We make hydraulic rescue tools and sell them to fire and mountain rescue services. Crews often can't drive our petrol-driven pump and cutters to the casualty, so we want a hexacopter drone that flies them there.

1. Volume is 60 aircraft a year. This is a premium product: dependability and repair come before price.
2. It lifts 27 kg: the pump with one tool. The load stands beside the aircraft and hangs on a rope sling that ends in a welded ring, 50 mm inside, of 6 mm wire. The pilot can let it go by remote control. Loss of power must not drop it.
3. It runs on two 14-cell packs in parallel, 51.8 V nominal, 20 kg together, changed by hand.
4. Full thrust is at least 1.8 times the loaded weight.
5. Without packs and load it weighs at most 35 kg, so that two people can carry it.
6. With rotors turning it is at most 3.5 m across. Stowed, it fits a van space of 1.5 × 1.5 m, 1.1 m high. It is made ready by hand, without tools or loose parts.
7. It works in rain and dust, to IP55, and stands safely on a 15° slope, with or without packs.
8. The pilot and the ground crew can each stop all motors without relying on the flight computer.
9. A damaged blade or a complete rotor arm is changed with ordinary hand tools. Fuses are reached without taking the frame apart.
10. The maker is a general engineering shop with machining, sheet work, welding, tube bending, plastics and 3D printing. It has suppliers for castings, forgings, extrusions, mouldings, rubber, composites, circuit boards, motors and avionics.

The designer's answer:

**What six rotors have to lift**

I estimate 28.7 kg for the empty aircraft. With 20 kg of packs and 27 kg of cargo that is 76 kg. I size for 78 kg, which leaves 2 kg for cables and growth.

- Hover: 78 / 6 = 13 kg per rotor, at an estimated 2,750 rpm and 5.5 N·m.
- Full thrust: an estimated 26 kg (255 N) per rotor at 3,900 rpm and 11 N·m.
- At full thrust the load feels about 2 g, so the cargo path is checked at 540 N.

**The main choices**

| Question | Chosen | Rejected, and why |
|---|---|---|
| Propeller | 914 mm (36 in), rotors 1,075 mm from the centre | 762 mm needs a fifth more ideal hover power. 1,067 mm with 150 mm between tips uses the whole 3.5 m and makes each arm 142 mm longer, which costs ground clearance or stowed width. |
| Stowing | Arms fold down | Sideways: 0.1 mm of play over a 50 mm high hinge lets the rotor droop 1.1 mm. Pull-off arms are loose parts. |
| Speed controllers | On the arms, beside the motors | In the centre: three phase leads would cross each fold instead of two supply leads. |
| Frame plates | 7075 aluminium, 3 mm | Carbon sheet is lighter, but these plates carry screw threads and reamed dowel holes. |
| Cargo point | Low, on rails between the legs | Under the frame: the sling would have to pass the battery tray. |

The span is 2 × 1,075 + 914 = 3,064 mm, and neighbouring tips clear each other by 161 mm.

**An arm that lift holds straight**

Each fold's pivot lies 31 mm below the tube's axis, and the joint faces touch only from 8 mm above it. Lift therefore presses the faces together. At worst the couple has a 39 mm arm: 255 N × 0.5725 m / 0.039 m = 3.7 kN. The 8 mm pin takes it in double shear at 37 MPa.

The latch holds only the arm's weight: 13 N·m over 62 mm is 210 N. Its hook draws in behind an eccentric pin, which is turned until the joint has no play. A sprung plunger locks the lever. Disc springs squeeze the fork for about 9 N·m of friction. That brakes a falling arm but won't hold it level, so the user supports it.

The arms are 40/37 mm carbon tubes. At the socket's mouth, 280 mm from the centre, the moment is 255 × 0.795 = 203 N·m. Divided by a section modulus of 1,683 mm³, that gives 120 MPa. The tube's supplier must still state the strength to set against this, also at the root peg's hole in the top wall. Aluminium tubes of this size would add about 1.2 kg.

Folded, the arm tips hang 127 mm above the ground. The user first turns each propeller so that both blades lie back along the arm.

**Rotor without a gearbox**

The bought motor parts give 6 N·m lasting and 11 N·m peak, against 5.5 and 11 needed. Propeller torque passes from magnet ring to bell to hub, not through the shaft. The shaft's head pulls thrust into the lower of two sealed 12 × 28 × 8 mm bearings. The upper one slides on a 60 N wave spring.

A 90 g blade with its centre of mass about 0.18 m out pulls 0.09 × 0.18 × 408² = 2.7 kN. A steel sleeve seated in hub and top plate takes this, so the bolt doesn't.

**A hook that stays shut without power**

The ring hangs at most 17 mm from the hook's pivot, and the hook's tip rests on a pawl 42.5 mm from it. At 270 N the tip presses with up to 108 N, along a line 1.5 mm past the pawl's pivot, which holds the pawl shut. With a friction coefficient of 0.2, opening needs 108 × (0.2 × 0.034 + 0.0015) = 0.9 N·m, or 1.8 N·m at 2 g. The servo gives 3 N·m at most.

Each 20/17 mm cargo rail is 693 mm long. Half of 540 N at its middle gives 47 N·m and 125 MPa, against about 240 MPa at which 6061-T6 yields.

**Pieces, materials and processes at 60 a year**

| Pieces | Material | Process and what it asks |
|---|---|---|
| Deck, bottom plate, tray, release plate, hub plates | 7075-T6 | Laser-cut flat outlines; the hub plates' sleeve seats are milled |
| Hinge halves, motor mounts | 6061-T6 | Own extrusions, then milled; the hinges use about 57 m a year |
| Root sockets and clamps, leg sockets, tees, saddles, arm clips, controller housings and lids | 6061-T6 | Milled; internal corners have cutter radii |
| Propeller hubs, latch levers | 7075-T6 | Milled |
| Motor bases, bells | 6061-T6 | Turned, then milled |
| Hinge and catch pins, motor shafts, blade sleeves | Stainless 420 | Turned; motor shafts hardened and ground |
| Hinge bushes, release pawl | Phosphor bronze | Turned; milled |
| Release body, hook | 6061-T6; stainless 304 | Milled |
| Side walls, gear tubes | 6061-T6 | Cut to length from stock |
| Power box | PA6-GF30 V0 | Milled; 60 a year don't pay for a mould |
| Radio cover | PA12 | Printed |
| Lamp lenses | PC | Moulded, with draft on the spigot |
| Controller straps | 5052-H32 | Rolled sheet |
| Gaskets, skid sleeves | EPDM foam and rubber | Cut; sawn |

Carbon tubes, matched blades, stators, magnet rings, bearings, controllers, avionics, plugs and fuses are bought.

**Current, leads and stopping**

Hover draws about 245 A, half from each pack. Each pack has a 225 A fuse, and each arm an 80 A fuse. The distribution board hangs in a sealed box that opens through a belly hatch. The rest of the frame drains and holds only sealed units.

Two supply leads and a signal cable run inside each arm, with 65 mm of slack for the 45 mm that folding takes. A conduit guards them at the fold.

The controllers' gate drivers are fed through a wired loop. A button on the frame opens it, and so does a relay in the pilot's receiver. A third way is the ground crew's hand-held radio stop, which comes with the aircraft: its own receiver stands on the deck and has a relay in the same loop.

**Building and repairing it**

Root sockets are dowelled to the bottom plate. Then come side walls, inner tubes, power box and landing gear. The gear is built in its leg sockets with the frame as jig, and its clamps are tightened last. The deck closes the frame. Finished outer arms are pinned on, and propellers go on last, after the direction test.

A blade comes off once the hub's top plate is lifted, which takes two M6 bolts and four M4 screws. An arm comes off with its hinge pin, two lugs and its signal plug. Each arm has its own such plug on top of the flight controller, within the deck's opening, as pins in a plug shared with other leads would have to be drawn out singly. One arm also carries the radar altimeter, whose lead is unplugged at the radar.

**Check against the brief**

| Need | Verdict |
|---|---|
| 27 kg on the sling ring | Cargo rails bear it by the sum above; the arm tubes' strength isn't shown until their supplier states it; lift and the joints to be tested |
| No drop without power | Met: load holds the pawl shut |
| Release by remote control | The servo's 3 N·m exceeds the 1.8 N·m needed at 2 g; to be tested under load |
| Two packs, 51.8 V | Missed so far: tray, plugs and fuses are provided, but the packs and their straps are still to be chosen, and the model doesn't have them. A pack of at most 10 kg that bears 315 A for a minute has to be found, and then straps to its size |
| Thrust at least 1.8 times weight | Estimated 156 / 78 = 2.0; to be tested |
| At most 35 kg empty | Estimated 28.7 kg; to be weighed |
| At most 3.5 m across | Met: 3.06 m |
| Stowed 1.5 × 1.5 × 1.1 m | Met: 1.30 m over opposite arms, about 0.91 m high |
| Readied by hand | Arms and propellers: met, as levers and plungers stay on the aircraft. Packs: missed until straps are chosen that close by hand and stay on the tray |
| IP55 | To be tested; the motor bearings rely on their own seals. The payload plug, an XT60, isn't sealed and must give way to a sealed type |
| 15° slope | Tipping: met, as the centre of mass lies below the arms, so it tips no sooner than atan(415 / 785) = 28°. Sliding: not shown; the skids' rubber sleeves need a friction coefficient of tan 15° = 0.27, to be tested on wet grass and rock |
| Two independent motor stops | Pilot's: provided; to be tested. Ground crew's: provided by the hand-held radio stop; to be tested. The button alone would miss the need, as it sits 0.23 m from the centre and the propellers sweep out to 1.53 m. The radio stop's relay opens the loop on command, but not when the aircraft flies out of its reach; it is one more battery to keep charged |
| Repair and fuses | Met with hand tools; each arm's signal lead, and the radar's, has a sealed plug of its own |
| Cost | Not costed |

Weak spots that stay open, two of them eased by settings of the flight controller:

- Loaded hover uses an estimated 5.5 of the motor's 6 N·m, and full thrust all of its 11, so heat needs watching on hot days. The windings' temperature has to be measured in a loaded hover; if it is too high, the aircraft needs a larger motor.
- If one pack drops out, the other's 225 A fuse sees 245 A, which it bears for minutes, and the pilot must land at once. Full thrust would take an estimated 630 A and melt it within seconds, and then all rotors stop. On one pack the flight controller therefore holds the current to 315 A, which the fuse bears for over a minute and which still lifts about 78 × (315 / 245)^(2/3) = 92 kg; the pack's own protection must bear it too.
- If a rotor fails, the opposite one must throttle back. The other four then carry 19.5 kg each, within their 26, but at about 8.3 N·m, above the motors' lasting 6, and yaw control isn't assured. The flight controller then gives up the heading and brings the aircraft down level, which a tethered test with one rotor stopped has to show, along with how long the motors bear it.
- Hover takes 245 A × 51.8 V = 12.7 kW, so each kilowatt-hour in the packs gives under five minutes. The buyer has yet to say how far the load must be flown.
- Hard landings aren't calculated. Legs, tees and the latches, which then hold more than the arms' weight, have to be worked out before release.

The current limit for one pack and the landing with a dead rotor are settings, so they have no shape in the model that follows. I won't release the aircraft for flight until both, and the crew's radio stop, have passed their tests.

design.py (build123d, millimetres) builds the pieces and their assembly, and ends with product, the parts list, where each made piece names the folder of its shop programs. Its other words: bodies: what moves as one, the first standing still; joins: how the copies of a body hold; joints: a tree, each at 0 in the pose drawn; stops: copies that meet at the end of a range; springs: their two ends; cables: drawn only; order: each copy with the way it comes from, and how far; show: about six seconds of the product at work; carries: the load of its use; yearly: how many are made in a year; spec: the ratings, loads, sizes and flows of such a product; drives: what moves each axis; tools: tool points with their payload; balances: it walks, flies, swims or balances. Part 1 of 4:

FILE: design.py
"""Heavy-lift search and rescue hexacopter with downward-folding arms, and the hydraulic pump that it carries."""

import functools
import math

from build123d import *


# ---------------------------------------------------------------- layout
ROTOR_R = 1075
ARM_Z = 785
ARM_ANGLES = (30, 90, 150, 210, 270, 330)
SIDE_ANGLES = (0, 60, 120, 180, 240, 300)
SENSES = (-1, 1, -1, 1, -1, 1)  # 1 turns anticlockwise, seen from above
HUB_ANGLES = (94, 7, 50, 56, 66, 45)
BLADE_LAGS = ((9, -9), (-6, 6), (0, 0), (-8, 8), (-3, 3), (9, -9))
TUBE_D, TUBE_BORE = 40, 37
CLAMP_PLAY = 0.05
SEAT_D = TUBE_D + CLAMP_PLAY
BARREL_D = 47
BARREL_R = BARREL_D / 2
PASSAGE_D, CABLE_EDGE = 34, 3  # rounded where the cables bend
SLIT = 1.5
SAW_D = 63
LEAD_IN = 0.5
EDGE_BREAK = 0.3  # of the large plates and the skids' ends
PITCH = {3: 0.5, 4: 0.7, 5: 0.8, 6: 1.0, 8: 1.25}
CLEAR = {3: 3.4, 4: 4.5, 5: 5.5, 6: 6.6}
SPOT_D = 8
PEG_PLAY = 0.1  # of a peg screw's tip in a tube's wall
PRESS = 0.04  # interference of turned pieces in reamed holes
DOWEL_PRESS = 0.03

# ---------------------------------------------------------------- centre frame
PLATE_T = 3
FRAME_H = 50
DECK_Z = ARM_Z + FRAME_H / 2 + PLATE_T
FLOOR_Z = ARM_Z - FRAME_H / 2
BELLY_Z = FLOOR_Z - PLATE_T
CORNER_R, CORNER_HALF, CORNER_ROUND = 245, 32, 10
SIDE_R = CORNER_R * math.cos(math.radians(30)) + CORNER_HALF / 2
SOCKET_BACK, SOCKET_SHOULDER = 225, 14
COLLAR_D, COLLAR_END, FLARE_D, FLARE_END, FLARE_CHAMFER = 45, 280, 49.5, 257, 2
ROOT_PEG_R, SOCKET_THREAD = 234, 10
SOCKET_SCREWS = [(r, side * y) for r, y in ((ROOT_PEG_R, 27), (233, 36)) for side in (-1, 1)]  # out, across
SOCKET_PINS, ROOT_PIN_D, ROOT_PIN_L = ((239, -19), (239, 19)), 3, 10  # dowels into the bottom plate
ROOT_HOLE_D, ROOT_SLOT_W, ROOT_SLOT_L = ROOT_PIN_D + 0.03, ROOT_PIN_D + 0.05, 4  # a socket's first dowel locates it in a reamed hole, and its second clocks it in a slot
ROOT_CLAMP_R, ROOT_CLAMP_T, ROOT_CLAMP_W, ROOT_CLAMP_GAP, ROOT_BOLT_Y = 150, 14, 64, 1, 26
TUBE_START, ROOT_KEY_R = 145, 148  # the tube stops on a lip of the clamp, and a notch in its end takes the clamp's dowel
WALL_L, WALL_FLANGE, WALL_T, WALL_SCREW_IN, WALL_SCREW_Y = 161, 12, 3, 7.5, 24
BUTTON_SIDE, BUTTON_YS, BUTTON_Z, BUTTON_D = 300, (-56, -26, 4), 7, 12
PORT_SIDES, PORT_Y, PORT_D = (240, 180), 20, 6.2
OPENING_R, OPENING_ROUND = 100, 15
STRAP_SLOT_R, STRAP_SLOT_L, STRAP_SLOT_W = 207, 45, 5
GROMMET_HOLE, GROMMET_BORE, GROMMET_D = 14, 10, 16
DECK_GROMMETS = ((60, 203, -52), (60, 191, 35), (120, 185, -20), (120, 200, 70), (240, 191, 35))  # side, out, across
BELLY_GROMMETS = ((180, 178, 36), (60, 192, -8), (210, 200, -34), (330, 200, 34))
LEAD_D, LEAD_BUSHINGS = 10, ((60, 148, -6), (120, 148, 6), (180, 148, 21), (180, 148, -5))  # the battery leads pass them aslant
LEAD_BUSHING_BORE, LEAD_BUSHING_HOLE = 19, 22
DRAIN_R, DRAIN_D = 130, 5
OUTLET_AT, OUTLET_W, OUTLET_T, OUTLET_SCREW_X = (110, -45), 16, 8.5, 13
DECK_UNIT_AT, WHIP_AT, STOP_AT = (18, 200), (-125, 160), (-18, -200)
COVER_SIDE, COVER_R, COVER_Y = 60, 156, -97
COVER_L, COVER_W, COVER_H, COVER_WALL = 128, 44, 66, 2.5
COVER_SCREWS = [(-COVER_L / 2 - 6, 0), (-20, COVER_W / 2 + 6), (20, COVER_W / 2 + 6)]
COVER_PORT, COVER_LEAD_AT, COVER_LEAD_HOLE = (-75, 16), (-32, 6), 7.5

# ---------------------------------------------------------------- boards and avionics
# The power box is a sealed cup, mouth down: its rim passes through the bottom plate, and a hatch in the belly opens it for fuses and lugs
BOX_R, BOX_ROOM_R, BOX_H, BOX_ROOF_T, BOX_PLAY = 113, 107, 37, 3, 0.4
BOX_EAR, BOX_EAR_D, BOX_EAR_T = (120, -17), 12, 5
HATCH_T, HATCH_SCREW_R, HATCH_GASKET_T, HATCH_GASKET_DEPTH = 2, 111.5, 2, 1.2
INSERT_D, INSERT_L = 4, 4
BOARD_R, BOARD_T, BOARD_BOSS_D, BOARD_BOSS_H = 86, 3.2, 9, 3  # it hangs from the roof, parts down
BOARD_Z = BELLY_Z + BOX_H - BOX_ROOF_T - BOARD_BOSS_H - BOARD_T
BOARD_POSTS = [(a, 79, 24) for a in SIDE_ANGLES if a != 180] + [(180, 59, 14), (0, 0, 0)]  # side, out, across
XT30_PINS_R, XT30_PITCH, XT30_W, XT30_H, XT30_MOUTH, XT30_END = 75, 5, 10, 5.2, 89, 99  # AMASS XT30
OUTLETS, OUTLET_LEAD_D = ((0, -8), (0, 8), (300, 0), (240, 0)), 4
TERMINAL_H, TERMINAL_PITCH, TERMINAL_HOLE, TERMINAL_SIZES = 8, 2.54, 1.5, {5: (10, 4), 8: (16, 6)}  # by thread: width, pins in a row
FUSE_TAB, FUSE_SIZES = 1, {5: (30, 11, 16, 12, 8), 8: (50.8, 16, 29, 19, 11)}  # MIDI and MEGA, by thread: hole pitch, tab width, body
LUG_SIZES = {4: (8, 1, 7, 5, 14), 5: (10, 1.5, 8, 8, 22), 8: (14, 3, 11, 10, 26)}  # by thread: palm width and thickness, barrel's diameter, start and end
ARM_TERMINAL_R, ARM_TERMINAL_YS = 74, (0, 16)  # plus, minus
PACK_TERMINAL_R, PACK_TERMINALS, FUSED = 76, ((60, -4), (120, 4), (180, 19), (180, -4)), (0, 3)  # plus, minus, minus, plus
# Each plus lead ends on a terminal of its own, which a fuse bridges to one on the rail, further in
ARM_TERMINALS = [(a, ARM_TERMINAL_R, y) for a in ARM_ANGLES for y in ARM_TERMINAL_YS] + [(a, ARM_TERMINAL_R - FUSE_SIZES[5][0], ARM_TERMINAL_YS[0]) for a in ARM_ANGLES]
BATTERY_TERMINALS = [(a, PACK_TERMINAL_R, y) for a, y in PACK_TERMINALS] + [(PACK_TERMINALS[k][0], PACK_TERMINAL_R - FUSE_SIZES[8][0], PACK_TERMINALS[k][1]) for k in FUSED]
ARM_LEAD_Z, LEAD_Z, XT30_Z, WALL_HOLE, GLAND_M, GLAND_PITCH, GLAND_L = 772.3, 770.8, BOARD_Z - XT30_H / 2, 12, 16, 1.5, 11
BATTERY_PLUG_SIZE, BATTERY_CAP, BATTERY_CAP_SEAT, BATTERY_POLE_X, KNOT_L = (40, 20, 26), (37, 17, 20), 5, 10, 12
BATTERY_CAP_Z = BATTERY_PLUG_SIZE[2] - BATTERY_CAP_SEAT
PILOT_W, PILOT_H, DAMPER_H, PILOT_PLUG = 76, 14, 5, (12, 66, 10)  # one keyed plug in each side: length, width, height
PILOT_Z = BELLY_Z + BOX_H + DAMPER_H
ROUND_PLUG_D, ROUND_PLUG_NOSE, ROUND_PLUG_H, ROUND_PLUG_R = 6, 6, 14, 24  # one for each arm, in a ring on the flight controller's top, and one on the radar

# ---------------------------------------------------------------- arm fold, from the joint face on the tube's axis
JOINT_R = 510
HALF_L, SHOULDER_L = 72, 10
TOP_RIB_W, BOTTOM_RIB_W, RIB_ROOT = 22, 26, 2
PIVOT_X, PIVOT_Z, PIVOT_D = -7.5, -31, 8
EAR_R, TONGUE_R, TONGUE_W, FORK_W = 7.5, 7, 12, 14.05
BUSH_D, BUSH_FLANGE_D, BUSH_FLANGE_T, BUSH_L = 10, 14.6, 1, 5.5
# Four nested disc springs, DIN 2093 A 16, squeeze the fork onto the bushes with 4 kN: about 9 N m of friction brakes the arm's 13 N m and holds it folded
DISC_D, DISC_BORE, DISC_T, DISCS, DISC_FREE_CONE, DISC_SQUEEZE = 16, 8.2, 0.9, 4, 0.35, 0.25
DISC_STACK = DISCS * DISC_T + DISC_FREE_CONE - DISC_SQUEEZE
PAD_Z, FACE_RELIEF = 8, 0.3  # the joint faces bear only above this height, far from the pivot
FOLD = 90  # downward
HEEL_Z = -45  # the tongue's heel stops the folded arm; it is deeper than the ears, to bear a push on the motor
LUG_L, LUG_Z, LUG_SCREW_X, LUG_SCREW_Z = 22, -33, 62, -27.5
PEG_X, PEG_M = 55, 3
SLIT_END_X = 45
SLIT_DEPTH_Z = -18.5
SIDE_ROUND = 5.5
LATCH_X, LATCH_Z, CHEEK_R, CHEEK_GAP = -6, 30.5, 6, 10.4
CATCH_X, CATCH_Z, CATCH_R, LATCH_PIN_D = 18, 31, 5.5, 5  # past centre: load pulls the hook shut
CAM_D, CAM_THROW, CATCH_JOURNAL_D, CATCH_M = 6, 0.4, 7, 4  # the catch pin is an eccentric, turned until the hook draws the joint tight, and locked by its nut
LEVER_W, LEVER_WEB, LEVER_Z, LEVER_T, LEVER_HEEL, LEVER_TIP, LEVER_FOOT_XS = 24, 10, 37, 4, -25, 92, (57.5, 68)
LATCH_LIFT, HOOK_DRAW = 20, 0.6
KEEPER_XS, KEEPER_HOLE, KEEPER_RAMP = (49, 57), 3.3, 3  # a sprung plunger in the lever's foot rides down the keeper's ramp and snaps into its hole
PLUNGER_D, PLUNGER_REACH, PLUNGER_STROKE = 3, 3, 3.5
SPRING_X, SPRING_D, SPRING_WIRE, SPRING_SEAT_D, SPRING_FREE = -18.5, 7, 0.9, 7.5, 21
SPRING_Z0, SPRING_Z1 = BARREL_R - 1, LEVER_Z + 2
TOP_RIB_Z, BOTTOM_RIB_Z = LATCH_Z + CHEEK_R + 0.5, HEEL_Z - 0.5
PIN_HEAD_D, PIN_HEAD_T, PIN_M, PIN_WASHER_T = 12, 2, 6, 1.6
LOCK_NUTS = {4: (7, 3.2, 5), 6: (10, 5.2, 7)}

# ---------------------------------------------------------------- pod, from the rotor's axis on the tube's axis
MOUNT_BACK, MOUNT_FRONT, TUBE_END = -36, 40, 22
TABLE_W, TABLE_Z0, TABLE_Z, MOUNT_WEB_W, TABLE_NOSE_W = 66, 25, 33, 24, 28
KEEL_W, FOOT_W, FOOT_Z0, FOOT_Z1, FOOT_BACK = 20, 30, -35, -31, -22
KEEL_SCREW_XS, KEEL_SCREW_Z, MOUNT_SLIT_X, MOUNT_PEG_X = (-26, 0), -27, 6, 2
BASE_SCREWS = [(x, y) for x in (-14, 14) for y in (-28, 28)]
PILOT_D, PILOT_DEPTH, WELL_D, WELL_Z = 36, 2, 22, 28
LAMP_X, LAMP_BOARD_D, LAMP_BOARD_T, LENS_SCREW_X = 25, 39.6, 1.6, 33
SEAL_D, SEAL_DEPTH = 42.4, 2  # O-ring 40 x 1.5
LENS_WALL, LENS_FLANGE_T, LENS_DOME_H, LENS_TAB_W, LENS_TAB_L, LENS_RIBS = 2, 2.5, 12, 16, 33, 8
SEAM_X, SEAM_W, SEAM_DEPTH, SEAM_ARC, SEAM_SAW_D = 19, 1, 0.5, (-25, 15), 16  # the seam between clamp and lamp housing, down each side
BASE_D, BASE_RIM_Z, BASE_BOSS_D, BASE_BOSS_Z = 100, 36, 72, 40
HUB_D, HUB_TOP_Z, STATOR_SEAT_D = 40, 71, 44
BEARING_BORE, BEARING_D, BEARING_W, BEARING_RACE_D, BEARING_STOP_D = 12, 28, 8, 17.1, 25  # 6001-2RS with C3 clearance, of which the fits leave about 8 um
BEARING_ZS, BEARING_BALL_D = (36, HUB_TOP_Z - BEARING_W), 4.8
PRELOAD_L, PRELOAD_FREE = 1.5, 3  # the lower bearing takes the thrust on its shoulder; the upper one slides on a wave spring
LEAD_NOTCH_X, LEAD_NOTCH_W = -37, 30
STATOR_D, STATOR_Z, STATOR_H, STATOR_SLOTS, COIL_D0, COIL_D1, COIL_RISE = 96, 44, 24, 36, 68, 92, 3
BELL_D, YOKE_BORE, YOKE_Z, BELL_Z, BELL_BORE = 104, 101, 39, 71, 96
MAGNET_BORE, POLES = 97, 42
BELL_SPIGOT_Z, BELL_RIM_Z, BELL_TOP_Z, BELL_BOSS_Z, BELL_BOSS_D = 68.5, 80, 88, 77, 42
VENTS, VENT_W, VENT_Z = 20, 10, 77.5
SHAFT_HEAD_D, SHAFT_HEAD_T, SHAFT_THREAD, SPACER_D, RETAINER_T = 18, 2.5, 12, 16, 2
PROP_SCREWS = [(x, y) for x in (-11, 11) for y in (-11, 11)]  # four M4 on a 31 circle
PROP_L, PROP_W, PROP_ROUND, PROP_FLOOR_T, PROP_POST_D, PROP_TOP_T = 94, 36, 14, 8, 11, 5
BLADE_PIVOT_R, ROOT_D, ROOT_T, ROOT_L, WASHER_D, WASHER_T, SLEEVE_D = 33, 30, 10, 16, 28, 1, 10
# The sleeve sits in hub and plate and takes the blade's 2.7 kN in double shear; the bolt is drawn tight on it, and a wave spring sets about 0.6 N m of friction
SLEEVE_SEAT, SEAT_LEAD, WAVE_FREE, WAVE_GAP, NUT_POCKET = 2.5, 0.3, 2.5, 1, (10.2, 18, 4)  # the pocket holds the lock nut by its flats: width, length, depth
BLADE_Z = BELL_TOP_Z + PROP_FLOOR_T + WASHER_T + ROOT_T / 2
PROP_TOP_Z = BLADE_Z + ROOT_T / 2 + WASHER_T + WAVE_GAP
BLADE_SWING = 97
# With 20 kg of packs and 27 kg of cargo a rotor lifts 13 kg, at 2750 rpm and 5.5 N m; at most it lifts 26 kg, at 3900 rpm and 11 N m.
# along the blade, leading edge, trailing edge, thickness, edge thickness, pitch angle, rise
BLADE_ROWS = ((ROOT_L, ROOT_D / 2, -ROOT_D / 2, ROOT_T, ROOT_T, 0, 0), (32, 15.5, -17, 9.8, 6, 5, 0), (52, 19, -26, 9.4, 2.2, 14, 0), (76, 25, -39, 9, 1, 21, 0), (104, 27, -46, 8.2, 0.9, 21, 1),
              (150, 26, -44, 7, 0.9, 18, 4), (200, 24, -38, 5.8, 0.9, 15.5, 7), (250, 21, -33, 4.8, 0.9, 13.5, 9), (300, 18, -28, 3.9, 0.9, 12, 11),
              (345, 14, -23, 3.1, 0.9, 11, 12), (385, 10, -19, 2.4, 0.9, 10, 12), (410, 5, -16, 2, 0.9, 9.5, 11.5), (424, 0, -13, 1.6, 0.9, 9, 11))
ESC_BACK, ESC_FRONT, ESC_W, ESC_Z0, ESC_FLOOR_Z, ESC_Z1 = -155, -56, 40, TUBE_D / 2, 24, 44
ESC_END_WALL, ESC_SIDE_WALL, ESC_EAR_T, ESC_EAR_W, ESC_SCREW_Y, ESC_SCREW_Z = 9, 4, 6, 64, 27, 29
ESC_PORT_X, ESC_PORT_L, ESC_PORT_W, PORT_SEAL_Z, SEAL_SQUEEZE = -118, 30, 14, 16, 0.4
ARM_PLUG_L, ARM_PLUG_W, ARM_PLUG_Z, ARM_PLUG_NOSE = 26, 10, 14, 8  # it goes into the controller's underside, and passes through tubes, fold and port
ARM_LEAD_D, SIGNAL_LEAD_D, LAMP_LEAD_D, PHASE_LEAD_D, CONDUIT_D = 6.5, 3.5, 2.5, 5.5, 19
PHASE_X, PHASE_YS, PHASE_Z, PHASE_HOLE, PHASE_SEAL_L, NOSE_NOTCH_W = -80, (-10, 0, 10), 29, 8.5, 6, 32
ESC_UNIT, ESC_LEDGE_L, ESC_LEDGE_H, ESC_FOOT_T = (-145, -75.5, 30, 18), 9.5, 7.5, 2.5  # back, front, width, height; the ledge carries the phase terminals
ESC_UNIT_SCREWS = ((-140, -10), (-140, 10))
LID_SCREWS = [(x, y) for x in (ESC_BACK + 4.5, ESC_FRONT - 4.5) for y in (-15, 15)]
GASKET_LIP, GASKET_DEPTH, PAD_T = 1.2, 0.8, 2.5  # the lid seats on the lip, and squeezes gasket and heat pad by a fifth
GASKET_T, LID_T, FIN_H, FIN_T, FIN_GAP, FINS, LID_BOSS_D, LID_BOSS_H = 1, 3, 6, 1.5, 4, 13, 7.5, 4
STRAP_BACK, STRAP_FRONT, STRAP_T, STRAP_TOP_Z, STRAP_WINDOW_D, STRAP_GAP, STRAP_GAP_ANGLE = -135, -80, 2, 33, 20, 25, 45
STRAP_SCREW_XS, STRAP_SCREW_Z = (-126, -89), 28.5

# ---------------------------------------------------------------- things clipped to the arms
CLIP_W, CLIP_BOSS_W, CLIP_BOSS_Z, CLIP_LUG_W, CLIP_LUG_Z, CLIP_SCREW_Z = 16, 18, 29, 12, -33, -28.5
CLIPS = ((3, 425, 0), (5, 425, 0), (2, 292, 0), (1, 425, 0), (0, 326, 0), (0, 600, -90))  # arm, out, roll
MAST_H = 27
UNIT_W, UNIT_T, UNIT_H = 46, 28, 48
RADAR_W, RADAR_L, RADAR_T, RADAR_DROP, RADAR_PLUG_Z = 50, 96, 44, 58, 11
BAND_R, BAND_W, BAND_T = 340, 6, 1.2

# ---------------------------------------------------------------- landing gear
LEG_D, RAIL_D, GEAR_WALL = 25, 20, 1.5
SKID_X, SKID_Z, SKID_L, SLEEVE_L, FOAM_D, FOAM_BORE = 415, 20, 890, 185, 40, 24
LEG_Y, SPLAY = 148, 19
TRAY_RAIL_Z, LOW_RAIL_Z, LOW_RAIL_Y = 352, 186, 50
TEE_WALL, TEE_REACH, TEE_EAR_W, TEE_EAR_L, TEE_EAR_ROUND = 3, 50, 14, 14, 5.5
TEES = {"skid": (LEG_D, LEG_D, 0), "brace": (LEG_D, RAIL_D, 0), "rail": (RAIL_D, RAIL_D, 0), "tray": (LEG_D, RAIL_D, SPLAY)}  # run, branch, lean
BRANCH_PLAY, LEANING_BRANCH_PLAY = 0.3, 0.4  # a tee's slit closes furthest at the branch, which is bored wider so that its tube lets the run grip too
LEG_BLOCK = (-30, 17, 34, 18)  # inner end, outer end, width, depth along the leg
LEG_BARREL_D, LEG_BARREL_END, LEG_KEEL_END, LEG_SCREW_X, LEG_SCREW_ZS, LEG_SLIT_Z = 32, 72, 54, -21, (-36, -48), -42
LEG_BOLTS, LEG_THREAD = ((-22, -9), (-22, 9), (5, 0)), 10
TRAY_L, TRAY_W, TRAY_CUT_X, TRAY_CUT_Y = 500, 370, 65, 90
TRAY_SLOT_XS, TRAY_SLOT_L, TRAY_SLOT_W, TRAY_SADDLE_XS = (-130, -42, 42, 130), 240, 20, (-155, 0, 155)
SADDLE_T, SADDLE_W, SADDLE_TOP, SADDLE_BOTTOM, SADDLE_SCREW_Y = 10, 40, 9.5, -14, 15

# ---------------------------------------------------------------- cargo release, from the underside of its plate
RELEASE_Z = LOW_RAIL_Z + RAIL_D / 2
RELEASE_SADDLE_XS, RELEASE_BOLT_YS = (-20, 62), (-14, 10)
FORK_T, FORK_Y0, FORK_Y1, FORK_Z, FORK_SLOT, FORK_ROOF_Z = 18, -27, 39, -61, 6.4, -12
RING_NOTCH_W, RING_NOTCH_Z = 14, -39
HOOK_T, HOOK_Y, HOOK_Z, HOOK_R, HOOK_PIN_D, STOP_PIN_D = 6, -13, -50, 6, 6, 4
PAWL_Y, PAWL_Z, PAWL_R, PAWL_SHAFT_D, PAWL_SWING = 28, -22, 8, 8, 25
HOOK_TIP_Y = PAWL_Y + 1.5  # past the pawl's pivot, so that load holds the pawl shut
HOOK_OVERTRAVEL, HOOK_STOP_Y = 1, 15  # degrees past shut: room for the pawl to lift the hook over centre
HOOK_STOPS = ((HOOK_STOP_Y, HOOK_Z + HOOK_R + STOP_PIN_D / 2 + (HOOK_STOP_Y - HOOK_Y) * math.radians(HOOK_OVERTRAVEL)), (HOOK_Y - HOOK_R - STOP_PIN_D / 2, HOOK_Z - 6))
THUMB_YS, THUMB_Z = (9, 19), FORK_Z - 8  # a tab below the fork, to push the hook shut
LOAD_RING_BORE, LOAD_RING_WIRE, SLING_D = 50, 6, 6
SERVO_X, SERVO_EAR_X, SERVO_Z, SPLINE_D = 14, 24, PAWL_Z - 10, 5.9  # standard servo, 40 x 20, 25-tooth spline
SERVO_SCREWS = [(PAWL_Y + y, SERVO_Z + z) for y in (-5, 5) for z in (-24, 24)]

# ---------------------------------------------------------------- cargo: the hydraulic pump
PUMP_AT, CARGO_AWAY = (10, -360, 0), 950
CAGE_X, CAGE_Y, CAGE_Z, CAGE_D = 122, 157, 415, 20

X, Y, Z = Vector(1, 0, 0), Vector(0, 1, 0), Vector(0, 0, 1)
LOW = (Align.CENTER, Align.CENTER, Align.MIN)
CUT = Mode.SUBTRACT


def sin(angle):
    return math.sin(math.radians(angle))


def cos(angle):
    return math.cos(math.radians(angle))


def tan(angle):
    return math.tan(math.radians(angle))


def polar(angle, out, across=0):
    return out * cos(angle) - across * sin(angle), out * sin(angle) + across * cos(angle)


def leg_x(z):
    return SKID_X - (z - SKID_Z) * tan(SPLAY)


def rod(at, along, d, length, mode=Mode.ADD):
    with Locations(Plane(at, z_dir=along)):
        Cylinder(d / 2, length, align=LOW, mode=mode)


def hole(at, along, d, depth, lead=0):
    """A flat-bottomed or through hole, with a lead-in chamfer if asked."""
    rod(at, along, d, depth, CUT)
    if lead:
        with Locations(Plane(at, z_dir=along)):
            Cone(d / 2 + lead, d / 2, lead, align=LOW, mode=CUT)


def tapped(at, along, m, depth):
    """A blind thread, drilled three pitches deeper."""
    hole(at, along, m, depth)
    hole(at, along, m - PITCH[m], depth + 3 * PITCH[m])


def block(x0, x1, y0, y1, z0, z1, mode=Mode.ADD):
    with Locations(((x0 + x1) / 2, (y0 + y1) / 2, (z0 + z1) / 2)):
        Box(abs(x1 - x0), abs(y1 - y0), abs(z1 - z0), mode=mode)


def outline(*corners):
    """A face through corners (u, v) or (u, v, radius)."""
    with BuildSketch(mode=Mode.PRIVATE) as sketch:
        turn = sum(a[0] * b[1] - a[1] * b[0] for a, b in zip(corners, corners[1:] + corners[:1]))
        Polygon(*[c[:2] for c in (corners if turn > 0 else corners[::-1])], align=None)
        for u, v, radius in (c for c in corners if len(c) > 2):
            fillet(sketch.vertices().sort_by_distance((u, v, 0))[0], radius)
    return sketch.sketch


def turned(*corners, mode=Mode.ADD):
    """A profile of (radius, z) corners, revolved about z."""
    revolve(Plane.XZ * outline(*corners), Axis.Z, mode=mode)


def slit(x0, x1, z, width=SLIT):
    """The path of the slitting saw, its centre at height z, in the plane y = 0."""
    with BuildSketch(Plane.XZ) as path:
        SlotCenterPoint(((x0 + x1) / 2, z), (x1, z), SAW_D)
    extrude(path.sketch, width / 2, both=True, mode=CUT)


def pinch_hole(x, z, half, m, outside=0):
    """A clamp screw's hole across a slit: clear on the +y side, tapped beyond."""
    hole((x, half + outside, z), -Y, m, 2 * (half + outside))
    hole((x, half + outside, z), -Y, CLEAR[m], half + outside)
    if outside:
        hole((x, half, z), Y, SPOT_D, outside)


def root_corners(sketch, radius):
    """The corners where ribs meet a barrel of that radius."""
    return sketch.vertices().filter_by(lambda v: abs(math.hypot(v.X, v.Y) - radius) < 0.001 and abs(v.Y) > 1)


# ================================================================ centre frame
def frame_outline():
    return outline(*[(*polar(a, CORNER_R, s * CORNER_HALF), CORNER_ROUND) for a in ARM_ANGLES for s in (-1, 1)])


def frame_holes():
    """Holes that deck and bottom plate share: (x, y), diameter."""
    return ([(polar(a, *at), CLEAR[4]) for a in ARM_ANGLES for at in (*SOCKET_SCREWS, (ROOT_CLAMP_R, -ROOT_BOLT_Y), (ROOT_CLAMP_R, ROOT_BOLT_Y))]
            + [(polar(a, SIDE_R - WALL_SCREW_IN, s * WALL_SCREW_Y), CLEAR[3]) for a in SIDE_ANGLES for s in (-1, 1)])


def on_cover(x, y):
    return polar(COVER_SIDE, COVER_R + y, COVER_Y - x)


DECK_THREADS = [on_cover(*p) for p in COVER_SCREWS] + [(OUTLET_AT[0] + s * OUTLET_SCREW_X, OUTLET_AT[1]) for s in (-1, 1)]
LEG_BOLT_PLACES = [(sx * (leg_x(BELLY_Z) + x), sy * LEG_Y + y) for sx in (1, -1) for sy in (-1, 1) for x, y in LEG_BOLTS]


BOX_SCREWS = [polar(a, *BOX_EAR) for a in ARM_ANGLES]
HATCH_SCREWS = [polar(15 + 30 * k, HATCH_SCREW_R) for k in range(12)]
ROOT_PINS = [polar(a, *at) for a in ARM_ANGLES for at in (*SOCKET_PINS, (ROOT_KEY_R, 0))]
ROOT_SLOTS = [polar(a, *SOCKET_PINS[1]) for a in ARM_ANGLES]
ROOT_HOLES = [at for at in ROOT_PINS if at not in ROOT_SLOTS]


def twelve_corners(flat_r):
    return [polar(15 + 30 * k, flat_r / cos(15)) for k in range(12)]


def plate_edges(plate):
    """The outline and the openings, on both faces; the round holes lie under heads and grommets."""
    return [edge for face in plate.faces().filter_by(Plane.XY) for wire in face.wires() if len(wire.edges()) > 1 for edge in wire.edges()]


def make_deck():
    with BuildPart() as deck:
        with BuildSketch():
            add(frame_outline())
            add(outline(*[(*polar(a, OPENING_R), OPENING_ROUND) for a in ARM_ANGLES]), mode=CUT)
            with PolarLocations(STRAP_SLOT_R, 6):
                SlotOverall(STRAP_SLOT_L, STRAP_SLOT_W, rotation=90, mode=CUT)
            with Locations(OUTLET_AT):
                RectangleRounded(OUTLET_W + 0.6, OUTLET_T + 0.6, 1.5, mode=CUT)
            for at, d in (frame_holes() + [(polar(a, ROOT_PEG_R), CLEAR[4]) for a in ARM_ANGLES] + [(p, CLEAR[6]) for p in (DECK_UNIT_AT, WHIP_AT, STOP_AT)]
                          + [(polar(*g), GROMMET_HOLE) for g in DECK_GROMMETS] + [(on_cover(*COVER_PORT), GROMMET_HOLE)] + [(p, 3) for p in DECK_THREADS]):
                with Locations(at):
                    Circle(d / 2, mode=CUT)
        extrude(amount=PLATE_T)
        chamfer(plate_edges(deck), EDGE_BREAK)
    return deck.part


def make_bottom_plate():
    with BuildPart() as plate:
        with BuildSketch():
            add(frame_outline())
            add(outline(*twelve_corners(BOX_R + BOX_PLAY)), mode=CUT)
            for at, d in (frame_holes() + [(p, CLEAR[5]) for p in LEG_BOLT_PLACES] + [(p, 3) for p in BOX_SCREWS] + [(p, ROOT_HOLE_D) for p in ROOT_HOLES] + [(polar(a, DRAIN_R), DRAIN_D) for a in ARM_ANGLES]
                          + [(polar(*g), GROMMET_HOLE) for g in BELLY_GROMMETS] + [(polar(*g), LEAD_BUSHING_HOLE) for g in LEAD_BUSHINGS]):
                with Locations(at):
                    Circle(d / 2, mode=CUT)
        extrude(amount=PLATE_T)
        chamfer(plate_edges(plate), EDGE_BREAK)
        with BuildSketch():
            for at, angle in zip(ROOT_SLOTS, ARM_ANGLES):
                with Locations(at):
                    SlotOverall(ROOT_SLOT_L, ROOT_SLOT_W, rotation=angle + 90)
        extrude(amount=PLATE_T, mode=CUT)
    return plate.part


def make_root_socket():
    end_x, end_y = CORNER_R - SOCKET_SHOULDER * sin(30), CORNER_HALF + SOCKET_SHOULDER * cos(30)
    back_y = end_y - (end_x - SOCKET_BACK) * tan(30)
    with BuildPart() as socket:
        extrude(outline((CORNER_R, -CORNER_HALF, CORNER_ROUND), (CORNER_R, CORNER_HALF, CORNER_ROUND), (end_x, end_y), (SOCKET_BACK, back_y), (SOCKET_BACK, -back_y), (end_x, -end_y)), FRAME_H / 2, both=True)
        rod((CORNER_R, 0, 0), X, FLARE_D, FLARE_END - CORNER_R)
        chamfer(socket.edges().sort_by(Axis.X)[-1], FLARE_CHAMFER)
        rod((CORNER_R, 0, 0), X, COLLAR_D, COLLAR_END - CORNER_R)
        hole((COLLAR_END, 0, 0), -X, SEAT_D, COLLAR_END - SOCKET_BACK, LEAD_IN)
        for up in (-1, 1):
            for at in SOCKET_SCREWS:
                tapped((*at, up * FRAME_H / 2), -up * Z, 4, SOCKET_THREAD)
        hole((ROOT_PEG_R, 0, FRAME_H / 2), -Z, 4, FRAME_H / 2)
        for at in SOCKET_PINS:
            hole((*at, -FRAME_H / 2), Z, ROOT_PIN_D - DOWEL_PRESS, ROOT_PIN_L - PLATE_T)
            hole((*at, -FRAME_H / 2), Z, ROOT_PIN_D - 0.2, ROOT_PIN_L - PLATE_T + 0.6)
    return socket.part


ROOT_SEAT_L = ROOT_CLAMP_R + ROOT_CLAMP_T / 2 - TUBE_START


def make_root_clamp():
    with BuildPart() as clamp:
        with BuildSketch(Plane.YZ):
            add(outline((-ROOT_CLAMP_W / 2, ROOT_CLAMP_GAP / 2), (ROOT_CLAMP_W / 2, ROOT_CLAMP_GAP / 2), (ROOT_CLAMP_W / 2, FRAME_H / 2, 1), (-ROOT_CLAMP_W / 2, FRAME_H / 2, 1)))
            Circle(TUBE_BORE / 2, mode=CUT)
        extrude(amount=ROOT_CLAMP_T / 2, both=True)
        hole((ROOT_CLAMP_T / 2, 0, 0), -X, TUBE_D, ROOT_SEAT_L, LEAD_IN)
        hole((ROOT_KEY_R - ROOT_CLAMP_R, 0, 0), Z, ROOT_PIN_D - DOWEL_PRESS, FRAME_H)
        hole((0, ROOT_BOLT_Y, 0), Z, CLEAR[4], FRAME_H)  # each half's bolt runs into the other half's thread
        hole((0, -ROOT_BOLT_Y, 0), Z, 4, FRAME_H)
    return clamp.part


WALL_OPENINGS = {"plain": [], "button": [(y, BUTTON_Z, BUTTON_D + 0.2) for y in BUTTON_YS], "port": [(PORT_Y, 0, PORT_D)]}


def make_side_wall(kind="plain"):
    with BuildPart() as wall:
        block(-WALL_FLANGE, 0, -WALL_L / 2, WALL_L / 2, -FRAME_H / 2, FRAME_H / 2)
        block(-WALL_FLANGE, -WALL_T, -WALL_L / 2, WALL_L / 2, WALL_T - FRAME_H / 2, FRAME_H / 2 - WALL_T, CUT)
        for side in (-1, 1):
            hole((-WALL_SCREW_IN, side * WALL_SCREW_Y, -FRAME_H / 2), Z, 3, FRAME_H)
        for y, z, d in WALL_OPENINGS[kind]:
            hole((0, y, z), -X, d, WALL_T)
    return wall.part


def make_button_wall():
    return make_side_wall("button")


def make_port_wall():
    return make_side_wall("port")


def make_radio_cover():
    def skin(inset):
        with BuildPart(mode=Mode.PRIVATE) as body:
            Box(COVER_L - 2 * inset, COVER_W - 2 * inset, COVER_H - inset, align=LOW)
            fillet(body.edges().filter_by(Axis.Y).group_by(Axis.Z)[-1], 14 - inset)
            fillet([e for e in body.edges() if abs(abs(e.center().Y) - COVER_W / 2 + inset) < 0.01 and e.center().Z > 1], 4 - inset)
            with BuildSketch(Plane.XZ.offset(COVER_W / 2)):
                with Locations((0, 30)):
                    RectangleRounded(96 + 2 * inset, 46 + 2 * inset, 9 + inset)
            extrude(amount=-5 - inset, mode=CUT)
        return body.part

    with BuildPart() as cover:
        for x, y in COVER_SCREWS:
            with BuildSketch():
                with Locations((x + 4 * (y == 0), y - 4 * (y != 0))):
                    SlotOverall(18, 10, rotation=90 * (y != 0))
            extrude(amount=3)
        add(skin(0))
        add(skin(COVER_WALL), mode=CUT)
        for x, y in COVER_SCREWS:
            hole((x, y, 0), Z, CLEAR[3], 3)
        hole((*COVER_LEAD_AT, COVER_H), -Z, COVER_LEAD_HOLE, COVER_WALL)
    return cover.part


BOX_PORTS = ([(a, y, ARM_LEAD_Z, WALL_HOLE) for a in ARM_ANGLES for y in ARM_TERMINAL_YS] + [(a, y, XT30_Z, WALL_HOLE) for a, y in OUTLETS]
             + [(a, y, LEAD_Z, GLAND_M) for a, y in PACK_TERMINALS])  # side, across, height, diameter
BOX_ROOM_H = BOX_H - BOX_ROOF_T


def make_power_box():
    out, across = BOX_EAR
    with BuildPart() as box:
        extrude(outline(*twelve_corners(BOX_R)), BOX_H)
        with BuildSketch(Plane.XY.offset(PLATE_T)) as ears:
            add(outline(*twelve_corners(BOX_R)))
            with PolarLocations(0, 6, ARM_ANGLES[0]):
                SlotCenterPoint((BOX_R, across), (out, across), BOX_EAR_D)
            fillet([ears.vertices().sort_by_distance((*polar(a, BOX_R, across + side * BOX_EAR_D / 2), 0))[0] for a in ARM_ANGLES for side in (-1, 1)], SIDE_ROUND)
        extrude(amount=BOX_EAR_T)
        hole((0, 0, 0), Z, 2 * BOX_ROOM_R, BOX_ROOM_H)
        extrude(hatch_gasket_outline(), HATCH_GASKET_DEPTH, mode=CUT)
        for at in HATCH_SCREWS:
            hole((*at, HATCH_GASKET_DEPTH), Z, INSERT_D, INSERT_L + 2)
        for at in BOX_SCREWS:
            hole((*at, PLATE_T), Z, CLEAR[3], BOX_EAR_T)
        for post in BOARD_POSTS:
            rod((*polar(*post), BOX_ROOM_H), -Z, BOARD_BOSS_D, BOARD_BOSS_H)
            hole((*polar(*post), BOX_ROOM_H - BOARD_BOSS_H), Z, INSERT_D, INSERT_L + 0.5)
        for a, y, z, d in BOX_PORTS:
            hole((*polar(a, BOX_R, y), z - BELLY_Z), (*polar(a, -1), 0), d, 2 * (BOX_R - BOX_ROOM_R))
    return box.part


def hatch_gasket_outline(inset=0):
    return outline(*[(*corner, SIDE_ROUND) for corner in twelve_corners(BOX_R - GASKET_LIP - inset)])


def make_hatch_gasket():
    with BuildPart() as gasket:
        with BuildSketch():
            add(hatch_gasket_outline(0.2))
            Circle(BOX_ROOM_R - 1, mode=CUT)
            with Locations(*HATCH_SCREWS):
                Circle(CLEAR[3] / 2, mode=CUT)
        extrude(amount=HATCH_GASKET_T)
    return gasket.part


def make_belly_hatch():
    with BuildPart() as hatch:
        with BuildSketch():
            add(outline(*[(*corner, SIDE_ROUND) for corner in twelve_corners(BOX_R)]))
            with Locations(*HATCH_SCREWS):
                Circle(CLEAR[3] / 2, mode=CUT)
        extrude(amount=HATCH_T)
    return hatch.part


def terminal_pins(m):
    count = TERMINAL_SIZES[m][1]
    row = [(k - (count - 1) / 2) * TERMINAL_PITCH for k in range(count)]
    return [(u, v) for u in row for v in row]


def make_power_board():
    with BuildPart() as board:
        with BuildSketch():
            add(outline(*twelve_corners(BOARD_R)))
            with Locations(*[polar(*post) for post in BOARD_POSTS]):
                Circle(1.6, mode=CUT)
            with Locations(*[polar(a, XT30_PINS_R, y + side * XT30_PITCH / 2) for a, y in OUTLETS for side in (-1, 1)]):
                Circle(0.95, mode=CUT)
            with Locations(*[polar(a, r + u, y + v) for m, places in ((5, ARM_TERMINALS), (8, BATTERY_TERMINALS)) for a, r, y in places for u, v in terminal_pins(m)]):
                Circle(TERMINAL_HOLE / 2, mode=CUT)
        extrude(amount=BOARD_T)
    return board.part


# ================================================================ arm fold
def hinge_section():
    """The extrusion that both halves are cut from."""
    with BuildSketch(mode=Mode.PRIVATE) as section:
        Circle(BARREL_R)
        Rectangle(TOP_RIB_W, TOP_RIB_Z, align=(Align.CENTER, Align.MIN))
        Rectangle(BOTTOM_RIB_W, -BOTTOM_RIB_Z, align=(Align.CENTER, Align.MAX))
        fillet(root_corners(section, BARREL_R), RIB_ROOT)
        Circle(PASSAGE_D / 2, mode=CUT)
    return section.sketch


def hinge_half(way, side_view, slot_end):
    """A tube socket that runs from the joint face along way, trimmed to its side view."""
    with BuildPart(mode=Mode.PRIVATE) as half:
        extrude(Plane.YZ * hinge_section(), HALF_L, both=True)
        extrude(Plane.XZ * side_view, BARREL_D, both=True, mode=Mode.INTERSECT)
        hole((way * HALF_L, 0, 0), -way * X, SEAT_D, HALF_L - SHOULDER_L, LEAD_IN)
        fillet([e for e in half.edges().filter_by(GeomType.CIRCLE) if abs(e.radius - PASSAGE_D / 2) < 0.01 and abs(e.arc_center.X) < 0.01], CABLE_EDGE)
        slit(-2 * HALF_L, slot_end, BARREL_R + SAW_D / 2, CHEEK_GAP)
        slit(way * 2 * HALF_L, way * SLIT_END_X, SLIT_DEPTH_Z - SAW_D / 2)
        pinch_hole(way * LUG_SCREW_X, LUG_SCREW_Z, BOTTOM_RIB_W / 2, 5)
        hole((way * PEG_X, -BARREL_R, 0), Y, PEG_M, BARREL_D)
    return half.part


def lug_corners(way):
    x = HALF_L - LUG_L
    return [(way * HALF_L, BARREL_R), (way * HALF_L, LUG_Z), (way * (x + 2), LUG_Z, 4), (way * (x - 2), -BARREL_R, SIDE_ROUND)]


def make_inner_hinge():
    heel, low, top = PIVOT_X - 10, PIVOT_Z - EAR_R, LATCH_Z + CHEEK_R
    side_view = outline(*lug_corners(-1), (heel - 8, -BARREL_R, SIDE_ROUND), (heel, low, EAR_R), (0, low, EAR_R), (0, top, CHEEK_R),
                        (LATCH_X - 4.2, top, CHEEK_R), (LATCH_X - 9, BARREL_R, SIDE_ROUND))
    with BuildPart() as half:
        add(hinge_half(-1, side_view, HALF_L))
        block(-FACE_RELIEF, 0, -BARREL_D, BARREL_D, -BARREL_R, PAD_Z, CUT)
        block(heel - 16, 0, -FORK_W / 2, FORK_W / 2, BOTTOM_RIB_Z, -BARREL_R, CUT)
        hole((PIVOT_X, -BARREL_R, PIVOT_Z), Y, PIVOT_D, BARREL_D)
        hole((LATCH_X, -BARREL_R, LATCH_Z), Y, LATCH_PIN_D - DOWEL_PRESS, BARREL_D)
        hole((SPRING_X, 0, SPRING_Z0), Z, SPRING_SEAT_D, 2)
    return half.part


LEVER_SLOT_END = CATCH_X + 4


def make_outer_hinge():
    nose, top, (back, face) = PIVOT_X - EAR_R, CATCH_Z + CATCH_R, KEEPER_XS
    side_view = outline(*lug_corners(1), (17, -BARREL_R, SIDE_ROUND), (nose + 6, HEEL_Z, 3), (nose, HEEL_Z, 1.5), (nose, PIVOT_Z + TONGUE_R, TONGUE_R), (0, PIVOT_Z + TONGUE_R), (0, BARREL_R),
                        (CATCH_X - 10, BARREL_R, SIDE_ROUND), (CATCH_X - 5, top, CATCH_R), (CATCH_X + 5, top, CATCH_R), (CATCH_X + 10, BARREL_R, SIDE_ROUND),
                        (back - 4, BARREL_R, SIDE_ROUND), (back, top, 2), (face - KEEPER_RAMP, top), (face, top - KEEPER_RAMP), (face, BARREL_R))
    with BuildPart() as half:
        add(hinge_half(1, side_view, LEVER_SLOT_END))
        for side in (-1, 1):
            block(nose, 25, side * TONGUE_W / 2, side * BARREL_R, BOTTOM_RIB_Z, -BARREL_R, CUT)
        hole((PIVOT_X, -BARREL_R, PIVOT_Z), Y, BUSH_D, BARREL_D)
        hole((CATCH_X, 0, CATCH_Z), Y, CATCH_JOURNAL_D, BARREL_R)
        hole((CATCH_X, 0, CATCH_Z), -Y, CATCH_M + 0.03, BARREL_R)
        hole((face, 0, LATCH_Z), -X, KEEPER_HOLE, face - back + 4)
    return half.part


BUSH_SEAT_R, BUSH_BORE, BUSH_LEAD = (BUSH_D + PRESS) / 2, PIVOT_D + 0.03, 0.5


def make_hinge_bush():
    bore, seat = BUSH_BORE / 2, BUSH_SEAT_R
    with BuildPart() as bush:
        turned((bore, BUSH_LEAD - BUSH_FLANGE_T), (bore + BUSH_LEAD, -BUSH_FLANGE_T), (BUSH_FLANGE_D / 2, -BUSH_FLANGE_T), (BUSH_FLANGE_D / 2, 0), (seat, 0), (seat, BUSH_L - 0.3), (seat - 0.3, BUSH_L), (bore, BUSH_L))
    return bush.part


PIVOT_PIN_R, PIN_NUT_Z = PIVOT_D / 2 - 0.02, BOTTOM_RIB_W + DISC_STACK + PIN_WASHER_T
PIN_SHANK_L, PIN_L = BOTTOM_RIB_W + 3, 40
PIN_END = [(PIN_M / 2 - 0.7, PIN_L), (PIN_M / 2, PIN_L - 0.7), (PIN_M / 2, PIN_SHANK_L), (PIVOT_PIN_R - LEAD_IN, PIN_SHANK_L), (PIVOT_PIN_R, PIN_SHANK_L - LEAD_IN)]
PIN_SEAT = [(PIVOT_PIN_R, 5.6), ((PIVOT_D + PRESS) / 2, 5.4), ((PIVOT_D + PRESS) / 2, 0)]  # tight in the near ear, so that the bushes do the turning


def make_hinge_pin():
    with BuildPart() as pin:
        turned((0, PIN_L), *PIN_END, *PIN_SEAT, (PIN_HEAD_D / 2, 0), (PIN_HEAD_D / 2, -PIN_HEAD_T), (0, -PIN_HEAD_T))
    return pin.part


def make_disc_springs():
    cone = DISC_FREE_CONE - DISC_SQUEEZE
    with BuildPart() as stack:
        turned((DISC_D / 2, 0), (DISC_D / 2, DISC_STACK - cone), (DISC_BORE / 2 + 1, DISC_STACK), (DISC_BORE / 2, DISC_STACK), (DISC_BORE / 2, cone), (DISC_D / 2 - 1, 0))
    return stack.part


CHEEK_T = (TOP_RIB_W - CHEEK_GAP) / 2
CATCH_JOURNAL_R, CATCH_TOP, CATCH_TAIL, CATCH_KEY, CATCH_KEY_DEPTH = CATCH_JOURNAL_D / 2 - 0.015, CHEEK_GAP + CHEEK_T, -12.5, 3, 3


def make_catch_pin():
    """The cam's shoulder, at z = 0, is drawn against the far cheek."""
    with BuildPart() as pin:
        turned((0, CATCH_TAIL), (CATCH_M / 2 - LEAD_IN, CATCH_TAIL), (CATCH_M / 2, CATCH_TAIL + LEAD_IN), (CATCH_M / 2, 0), (0, 0))
        rod((CAM_THROW, 0, 0), Z, CAM_D, CHEEK_GAP)
        rod((0, 0, CHEEK_GAP), Z, 2 * CATCH_JOURNAL_R, CHEEK_T)
        with BuildSketch(Plane.XY.offset(CATCH_TOP)):
            RegularPolygon(CATCH_KEY / 2, 6, major_radius=False)
        extrude(amount=-CATCH_KEY_DEPTH, mode=CUT)
    return pin.part


def lever_web():
    """Pivot boss with its stop toe, and the hook with its draw-in taper."""
    drop, face = LATCH_Z - BARREL_R, CATCH_X + CAM_D / 2
    toe = [(LATCH_X - drop * sin(LATCH_LIFT) - s * cos(LATCH_LIFT), LATCH_Z - drop * cos(LATCH_LIFT) + s * sin(LATCH_LIFT)) for s in (5, 0)]
    return outline((toe[0][0], LEVER_Z), toe[0], toe[1], (LATCH_X + 5, toe[1][1], 4), (CATCH_X - 8, LEVER_Z - 1, 6), (face, LEVER_Z - 1, 3.2), (face, LATCH_Z - 1),
                   (face + HOOK_DRAW, 25.5, 1), (face + 4, 25.5, 1), (face + 15, LEVER_Z))


def make_latch_lever():
    top = LEVER_Z + LEVER_T
    with BuildPart() as lever:
        extrude(Plane.XZ * outline((LEVER_HEEL, LEVER_Z, 1), (LEVER_TIP, LEVER_Z, 1.9), (LEVER_TIP, top, 1.9), (LEVER_HEEL, top, 1)), LEVER_W / 2, both=True)
        extrude(Plane.XZ * lever_web(), LEVER_WEB / 2, both=True)
        block(*LEVER_FOOT_XS, -LEVER_WEB / 2, LEVER_WEB / 2, BARREL_R, LEVER_Z)
        fillet([e for e in lever.edges().filter_by(Axis.Y) if abs(e.center().Z - LEVER_Z) < 0.01 and abs(e.length - LEVER_WEB) < 0.01], 2.2)
        hole((LEVER_FOOT_XS[0], 0, LATCH_Z), X, 6, LEVER_FOOT_XS[1] - LEVER_FOOT_XS[0])
        hole((LATCH_X, -LEVER_W, LATCH_Z), Y, LATCH_PIN_D + 0.03, 2 * LEVER_W)
        hole((SPRING_X, 0, SPRING_Z1), -Z, SPRING_SEAT_D, 6)
    return lever.part


PLUNGER_THREAD, PLUNGER_COLLAR_Z = LEVER_FOOT_XS[1] - LEVER_FOOT_XS[0], 4


def make_plunger_body():
    with BuildPart() as body:
        with Locations((0, 0, PLUNGER_THREAD)):
            add(hexagon(8, 8))
        rod((0, 0, 0), Z, 6, PLUNGER_THREAD)
        hole((0, 0, 0), Z, PLUNGER_D + 0.05, PLUNGER_THREAD + 8)
        hole((0, 0, PLUNGER_COLLAR_Z), Z, 4.3, 2 + PLUNGER_STROKE)
    return body.part


def make_plunger_pin():
    r, collar, knob = PLUNGER_D / 2, PLUNGER_COLLAR_Z, LEVER_TIP - LEVER_FOOT_XS[0]
    with BuildPart() as pin:
        turned((0, -PLUNGER_REACH), (r, -PLUNGER_REACH, 0.6), (r, collar), (2.1, collar), (2.1, collar + 2), (r, collar + 2), (r, knob - 4), (2.5, knob - 4), (2.5, knob + 3), (4, knob + 5), (4, knob + 9, 1), (0, knob + 9))
    return pin.part


def make_latch_spring():
    with BuildPart() as spring:
        Cylinder(SPRING_D / 2, SPRING_Z1 - SPRING_Z0, align=LOW)
        hole((0, 0, 0), Z, SPRING_D - 2 * SPRING_WIRE, SPRING_FREE)
    return spring.part

def make_inner_tube():
    with BuildPart() as tube:
        rod((TUBE_START, 0, 0), X, TUBE_D, JOINT_R - SHOULDER_L - TUBE_START)
        hole((0, 0, 0), X, TUBE_BORE, JOINT_R)
        with BuildSketch(), Locations((ROOT_PEG_R, 0)):
            SlotCenterToCenter(0.6, 4 + 4 * PEG_PLAY)
        extrude(amount=TUBE_D, mode=CUT)
        with BuildSketch():
            SlotCenterPoint((TUBE_START, 0), (ROOT_KEY_R + 0.5, 0), ROOT_PIN_D + PEG_PLAY)
        extrude(amount=-TUBE_D, mode=CUT)
        hole((JOINT_R - PEG_X, -TUBE_D, 0), Y, PEG_M + PEG_PLAY, 2 * TUBE_D)
    return tube.part


def make_outer_tube():
    with BuildPart() as tube:
        rod((JOINT_R + SHOULDER_L, 0, 0), X, TUBE_D, ROTOR_R + TUBE_END - JOINT_R - SHOULDER_L)
        hole((0, 0, 0), X, TUBE_BORE, 2 * ROTOR_R)
        for x in (JOINT_R + PEG_X, ROTOR_R + MOUNT_PEG_X):
            hole((x, -TUBE_D, 0), Y, PEG_M + PEG_PLAY, 2 * TUBE_D)
        with BuildSketch(), Locations((ROTOR_R + ESC_PORT_X, 0)):
            SlotOverall(ESC_PORT_L, ESC_PORT_W)
        extrude(amount=TUBE_D, mode=CUT)
    return tube.part


def make_arm_clip():
    with BuildPart() as clip:
        with BuildSketch(Plane.YZ) as ring:
            Circle(BARREL_R)
            Rectangle(CLIP_BOSS_W, CLIP_BOSS_Z, align=(Align.CENTER, Align.MIN))
            Rectangle(CLIP_LUG_W, -CLIP_LUG_Z, align=(Align.CENTER, Align.MAX))
            fillet(root_corners(ring, BARREL_R), 3.2)
        extrude(amount=CLIP_W / 2, both=True)
        hole((CLIP_W / 2, 0, 0), -X, SEAT_D, CLIP_W, LEAD_IN)
        block(-CLIP_W, CLIP_W, -SLIT / 2, SLIT / 2, 0, CLIP_LUG_Z, CUT)
        pinch_hole(0, CLIP_SCREW_Z, CLIP_LUG_W / 2, 3)
        hole((0, 0, 0), Z, 6, CLIP_BOSS_Z)
    return clip.part


# ================================================================ pod and motor
def mount_section():
    """The motor mount's extrusion: barrel, motor table, and clamp keel with its foot."""
    with BuildSketch(mode=Mode.PRIVATE) as section:
        Circle(BARREL_R)
        Rectangle(MOUNT_WEB_W, TABLE_Z, align=(Align.CENTER, Align.MIN))
        Rectangle(KEEL_W, -FOOT_Z0, align=(Align.CENTER, Align.MAX))
        fillet(root_corners(section, BARREL_R), 1.5)
        with Locations((0, (TABLE_Z0 + TABLE_Z) / 2)):
            RectangleRounded(TABLE_W, TABLE_Z - TABLE_Z0, 0.5)
        with Locations((0, (FOOT_Z0 + FOOT_Z1) / 2)):
            RectangleRounded(FOOT_W, FOOT_Z1 - FOOT_Z0, 1)
        Circle(PASSAGE_D / 2, mode=CUT)
    return section.sketch


SEAM_PATH_R = BARREL_R - SEAM_DEPTH + SEAM_SAW_D / 2


def make_motor_mount():
    with BuildPart() as mount:
        extrude(Plane.YZ.offset(MOUNT_BACK) * mount_section(), MOUNT_FRONT - MOUNT_BACK)
        extrude(Plane.XZ * outline((MOUNT_BACK, TABLE_Z), (MOUNT_BACK, FOOT_Z1 + 3), (FOOT_BACK - 7, FOOT_Z0), (TUBE_END, FOOT_Z0), (TUBE_END, -BARREL_R, SIDE_ROUND), (MOUNT_FRONT, -BARREL_R),
                                   (MOUNT_FRONT, TABLE_Z)), TABLE_W, both=True, mode=Mode.INTERSECT)
        for side in (-1, 1):
            extrude(Plane.XY.offset(TABLE_Z0 - 0.5) * outline((TUBE_END - 2, side * TABLE_W / 2), (MOUNT_FRONT, side * TABLE_W / 2), (MOUNT_FRONT, side * TABLE_NOSE_W / 2)), 10, mode=CUT)
            tapped((MOUNT_BACK, side * ESC_SCREW_Y, ESC_SCREW_Z), X, 3, 8)
        hole((MOUNT_BACK, 0, 0), X, SEAT_D, TUBE_END - MOUNT_BACK, LEAD_IN)
        hole((MOUNT_FRONT, 0, 0), -X, TUBE_D, MOUNT_FRONT - LAMP_X)
        hole((MOUNT_FRONT, 0, 0), -X, SEAL_D, SEAL_DEPTH)
        hole((0, 0, TABLE_Z), -Z, PILOT_D, PILOT_DEPTH + 0.3, LEAD_IN)
        hole((0, 0, TABLE_Z), -Z, WELL_D, TABLE_Z - WELL_Z)
        for x, y in BASE_SCREWS:
            hole((x, y, TABLE_Z0), Z, CLEAR[4], TABLE_Z - TABLE_Z0)
        slit(2 * MOUNT_BACK, MOUNT_SLIT_X, SLIT_DEPTH_Z - SAW_D / 2)
        for x in KEEL_SCREW_XS:
            pinch_hole(x, KEEL_SCREW_Z, KEEL_W / 2, 4)
        hole((MOUNT_PEG_X, -BARREL_R, 0), Y, PEG_M, BARREL_D)
        hole((LENS_SCREW_X, -BARREL_R, 0), Y, 3, BARREL_D)
        with BuildSketch(Plane.YZ.offset(SEAM_X)):
            SlotArc(Edge.make_circle(SEAM_PATH_R, start_angle=SEAM_ARC[0], end_angle=SEAM_ARC[1]), SEAM_SAW_D)
            mirror(about=Plane.YZ)
        extrude(amount=SEAM_W, mode=CUT)
    return mount.part


BASE_FOOT_Z = TABLE_Z - PILOT_DEPTH
BASE_LOWER = [(PILOT_D / 2 - 0.02 - LEAD_IN, BASE_FOOT_Z), (PILOT_D / 2 - 0.02, BASE_FOOT_Z + LEAD_IN), (PILOT_D / 2 - 0.02, TABLE_Z), (BASE_D / 2, TABLE_Z)]
BASE_UPPER = [(HUB_D / 2 - 0.02 - LEAD_IN, HUB_TOP_Z), (HUB_D / 2 - 0.02, HUB_TOP_Z - LEAD_IN), (HUB_D / 2 - 0.02, STATOR_Z), (STATOR_SEAT_D / 2, STATOR_Z), (STATOR_SEAT_D / 2, BASE_BOSS_Z),
              (BASE_BOSS_D / 2, BASE_BOSS_Z), (BASE_BOSS_D / 2, BASE_RIM_Z), (BASE_D / 2, BASE_RIM_Z)]
LOW_SEAT_R, TOP_SEAT_R = (BEARING_D - 0.01) / 2, (BEARING_D + 0.01) / 2  # M6 and H6
LOW_SHOULDER_Z, TOP_SHOULDER_Z = BEARING_ZS[0] + BEARING_W, BEARING_ZS[1] - PRELOAD_L
BASE_TOP_SEAT = [(TOP_SEAT_R + LEAD_IN, HUB_TOP_Z), (TOP_SEAT_R, HUB_TOP_Z - LEAD_IN), (TOP_SEAT_R, TOP_SHOULDER_Z), (BEARING_STOP_D / 2, TOP_SHOULDER_Z)]
BASE_LOW_SEAT = [(LOW_SEAT_R + LEAD_IN, BASE_FOOT_Z), (LOW_SEAT_R, BASE_FOOT_Z + LEAD_IN), (LOW_SEAT_R, LOW_SHOULDER_Z), (BEARING_STOP_D / 2, LOW_SHOULDER_Z)]
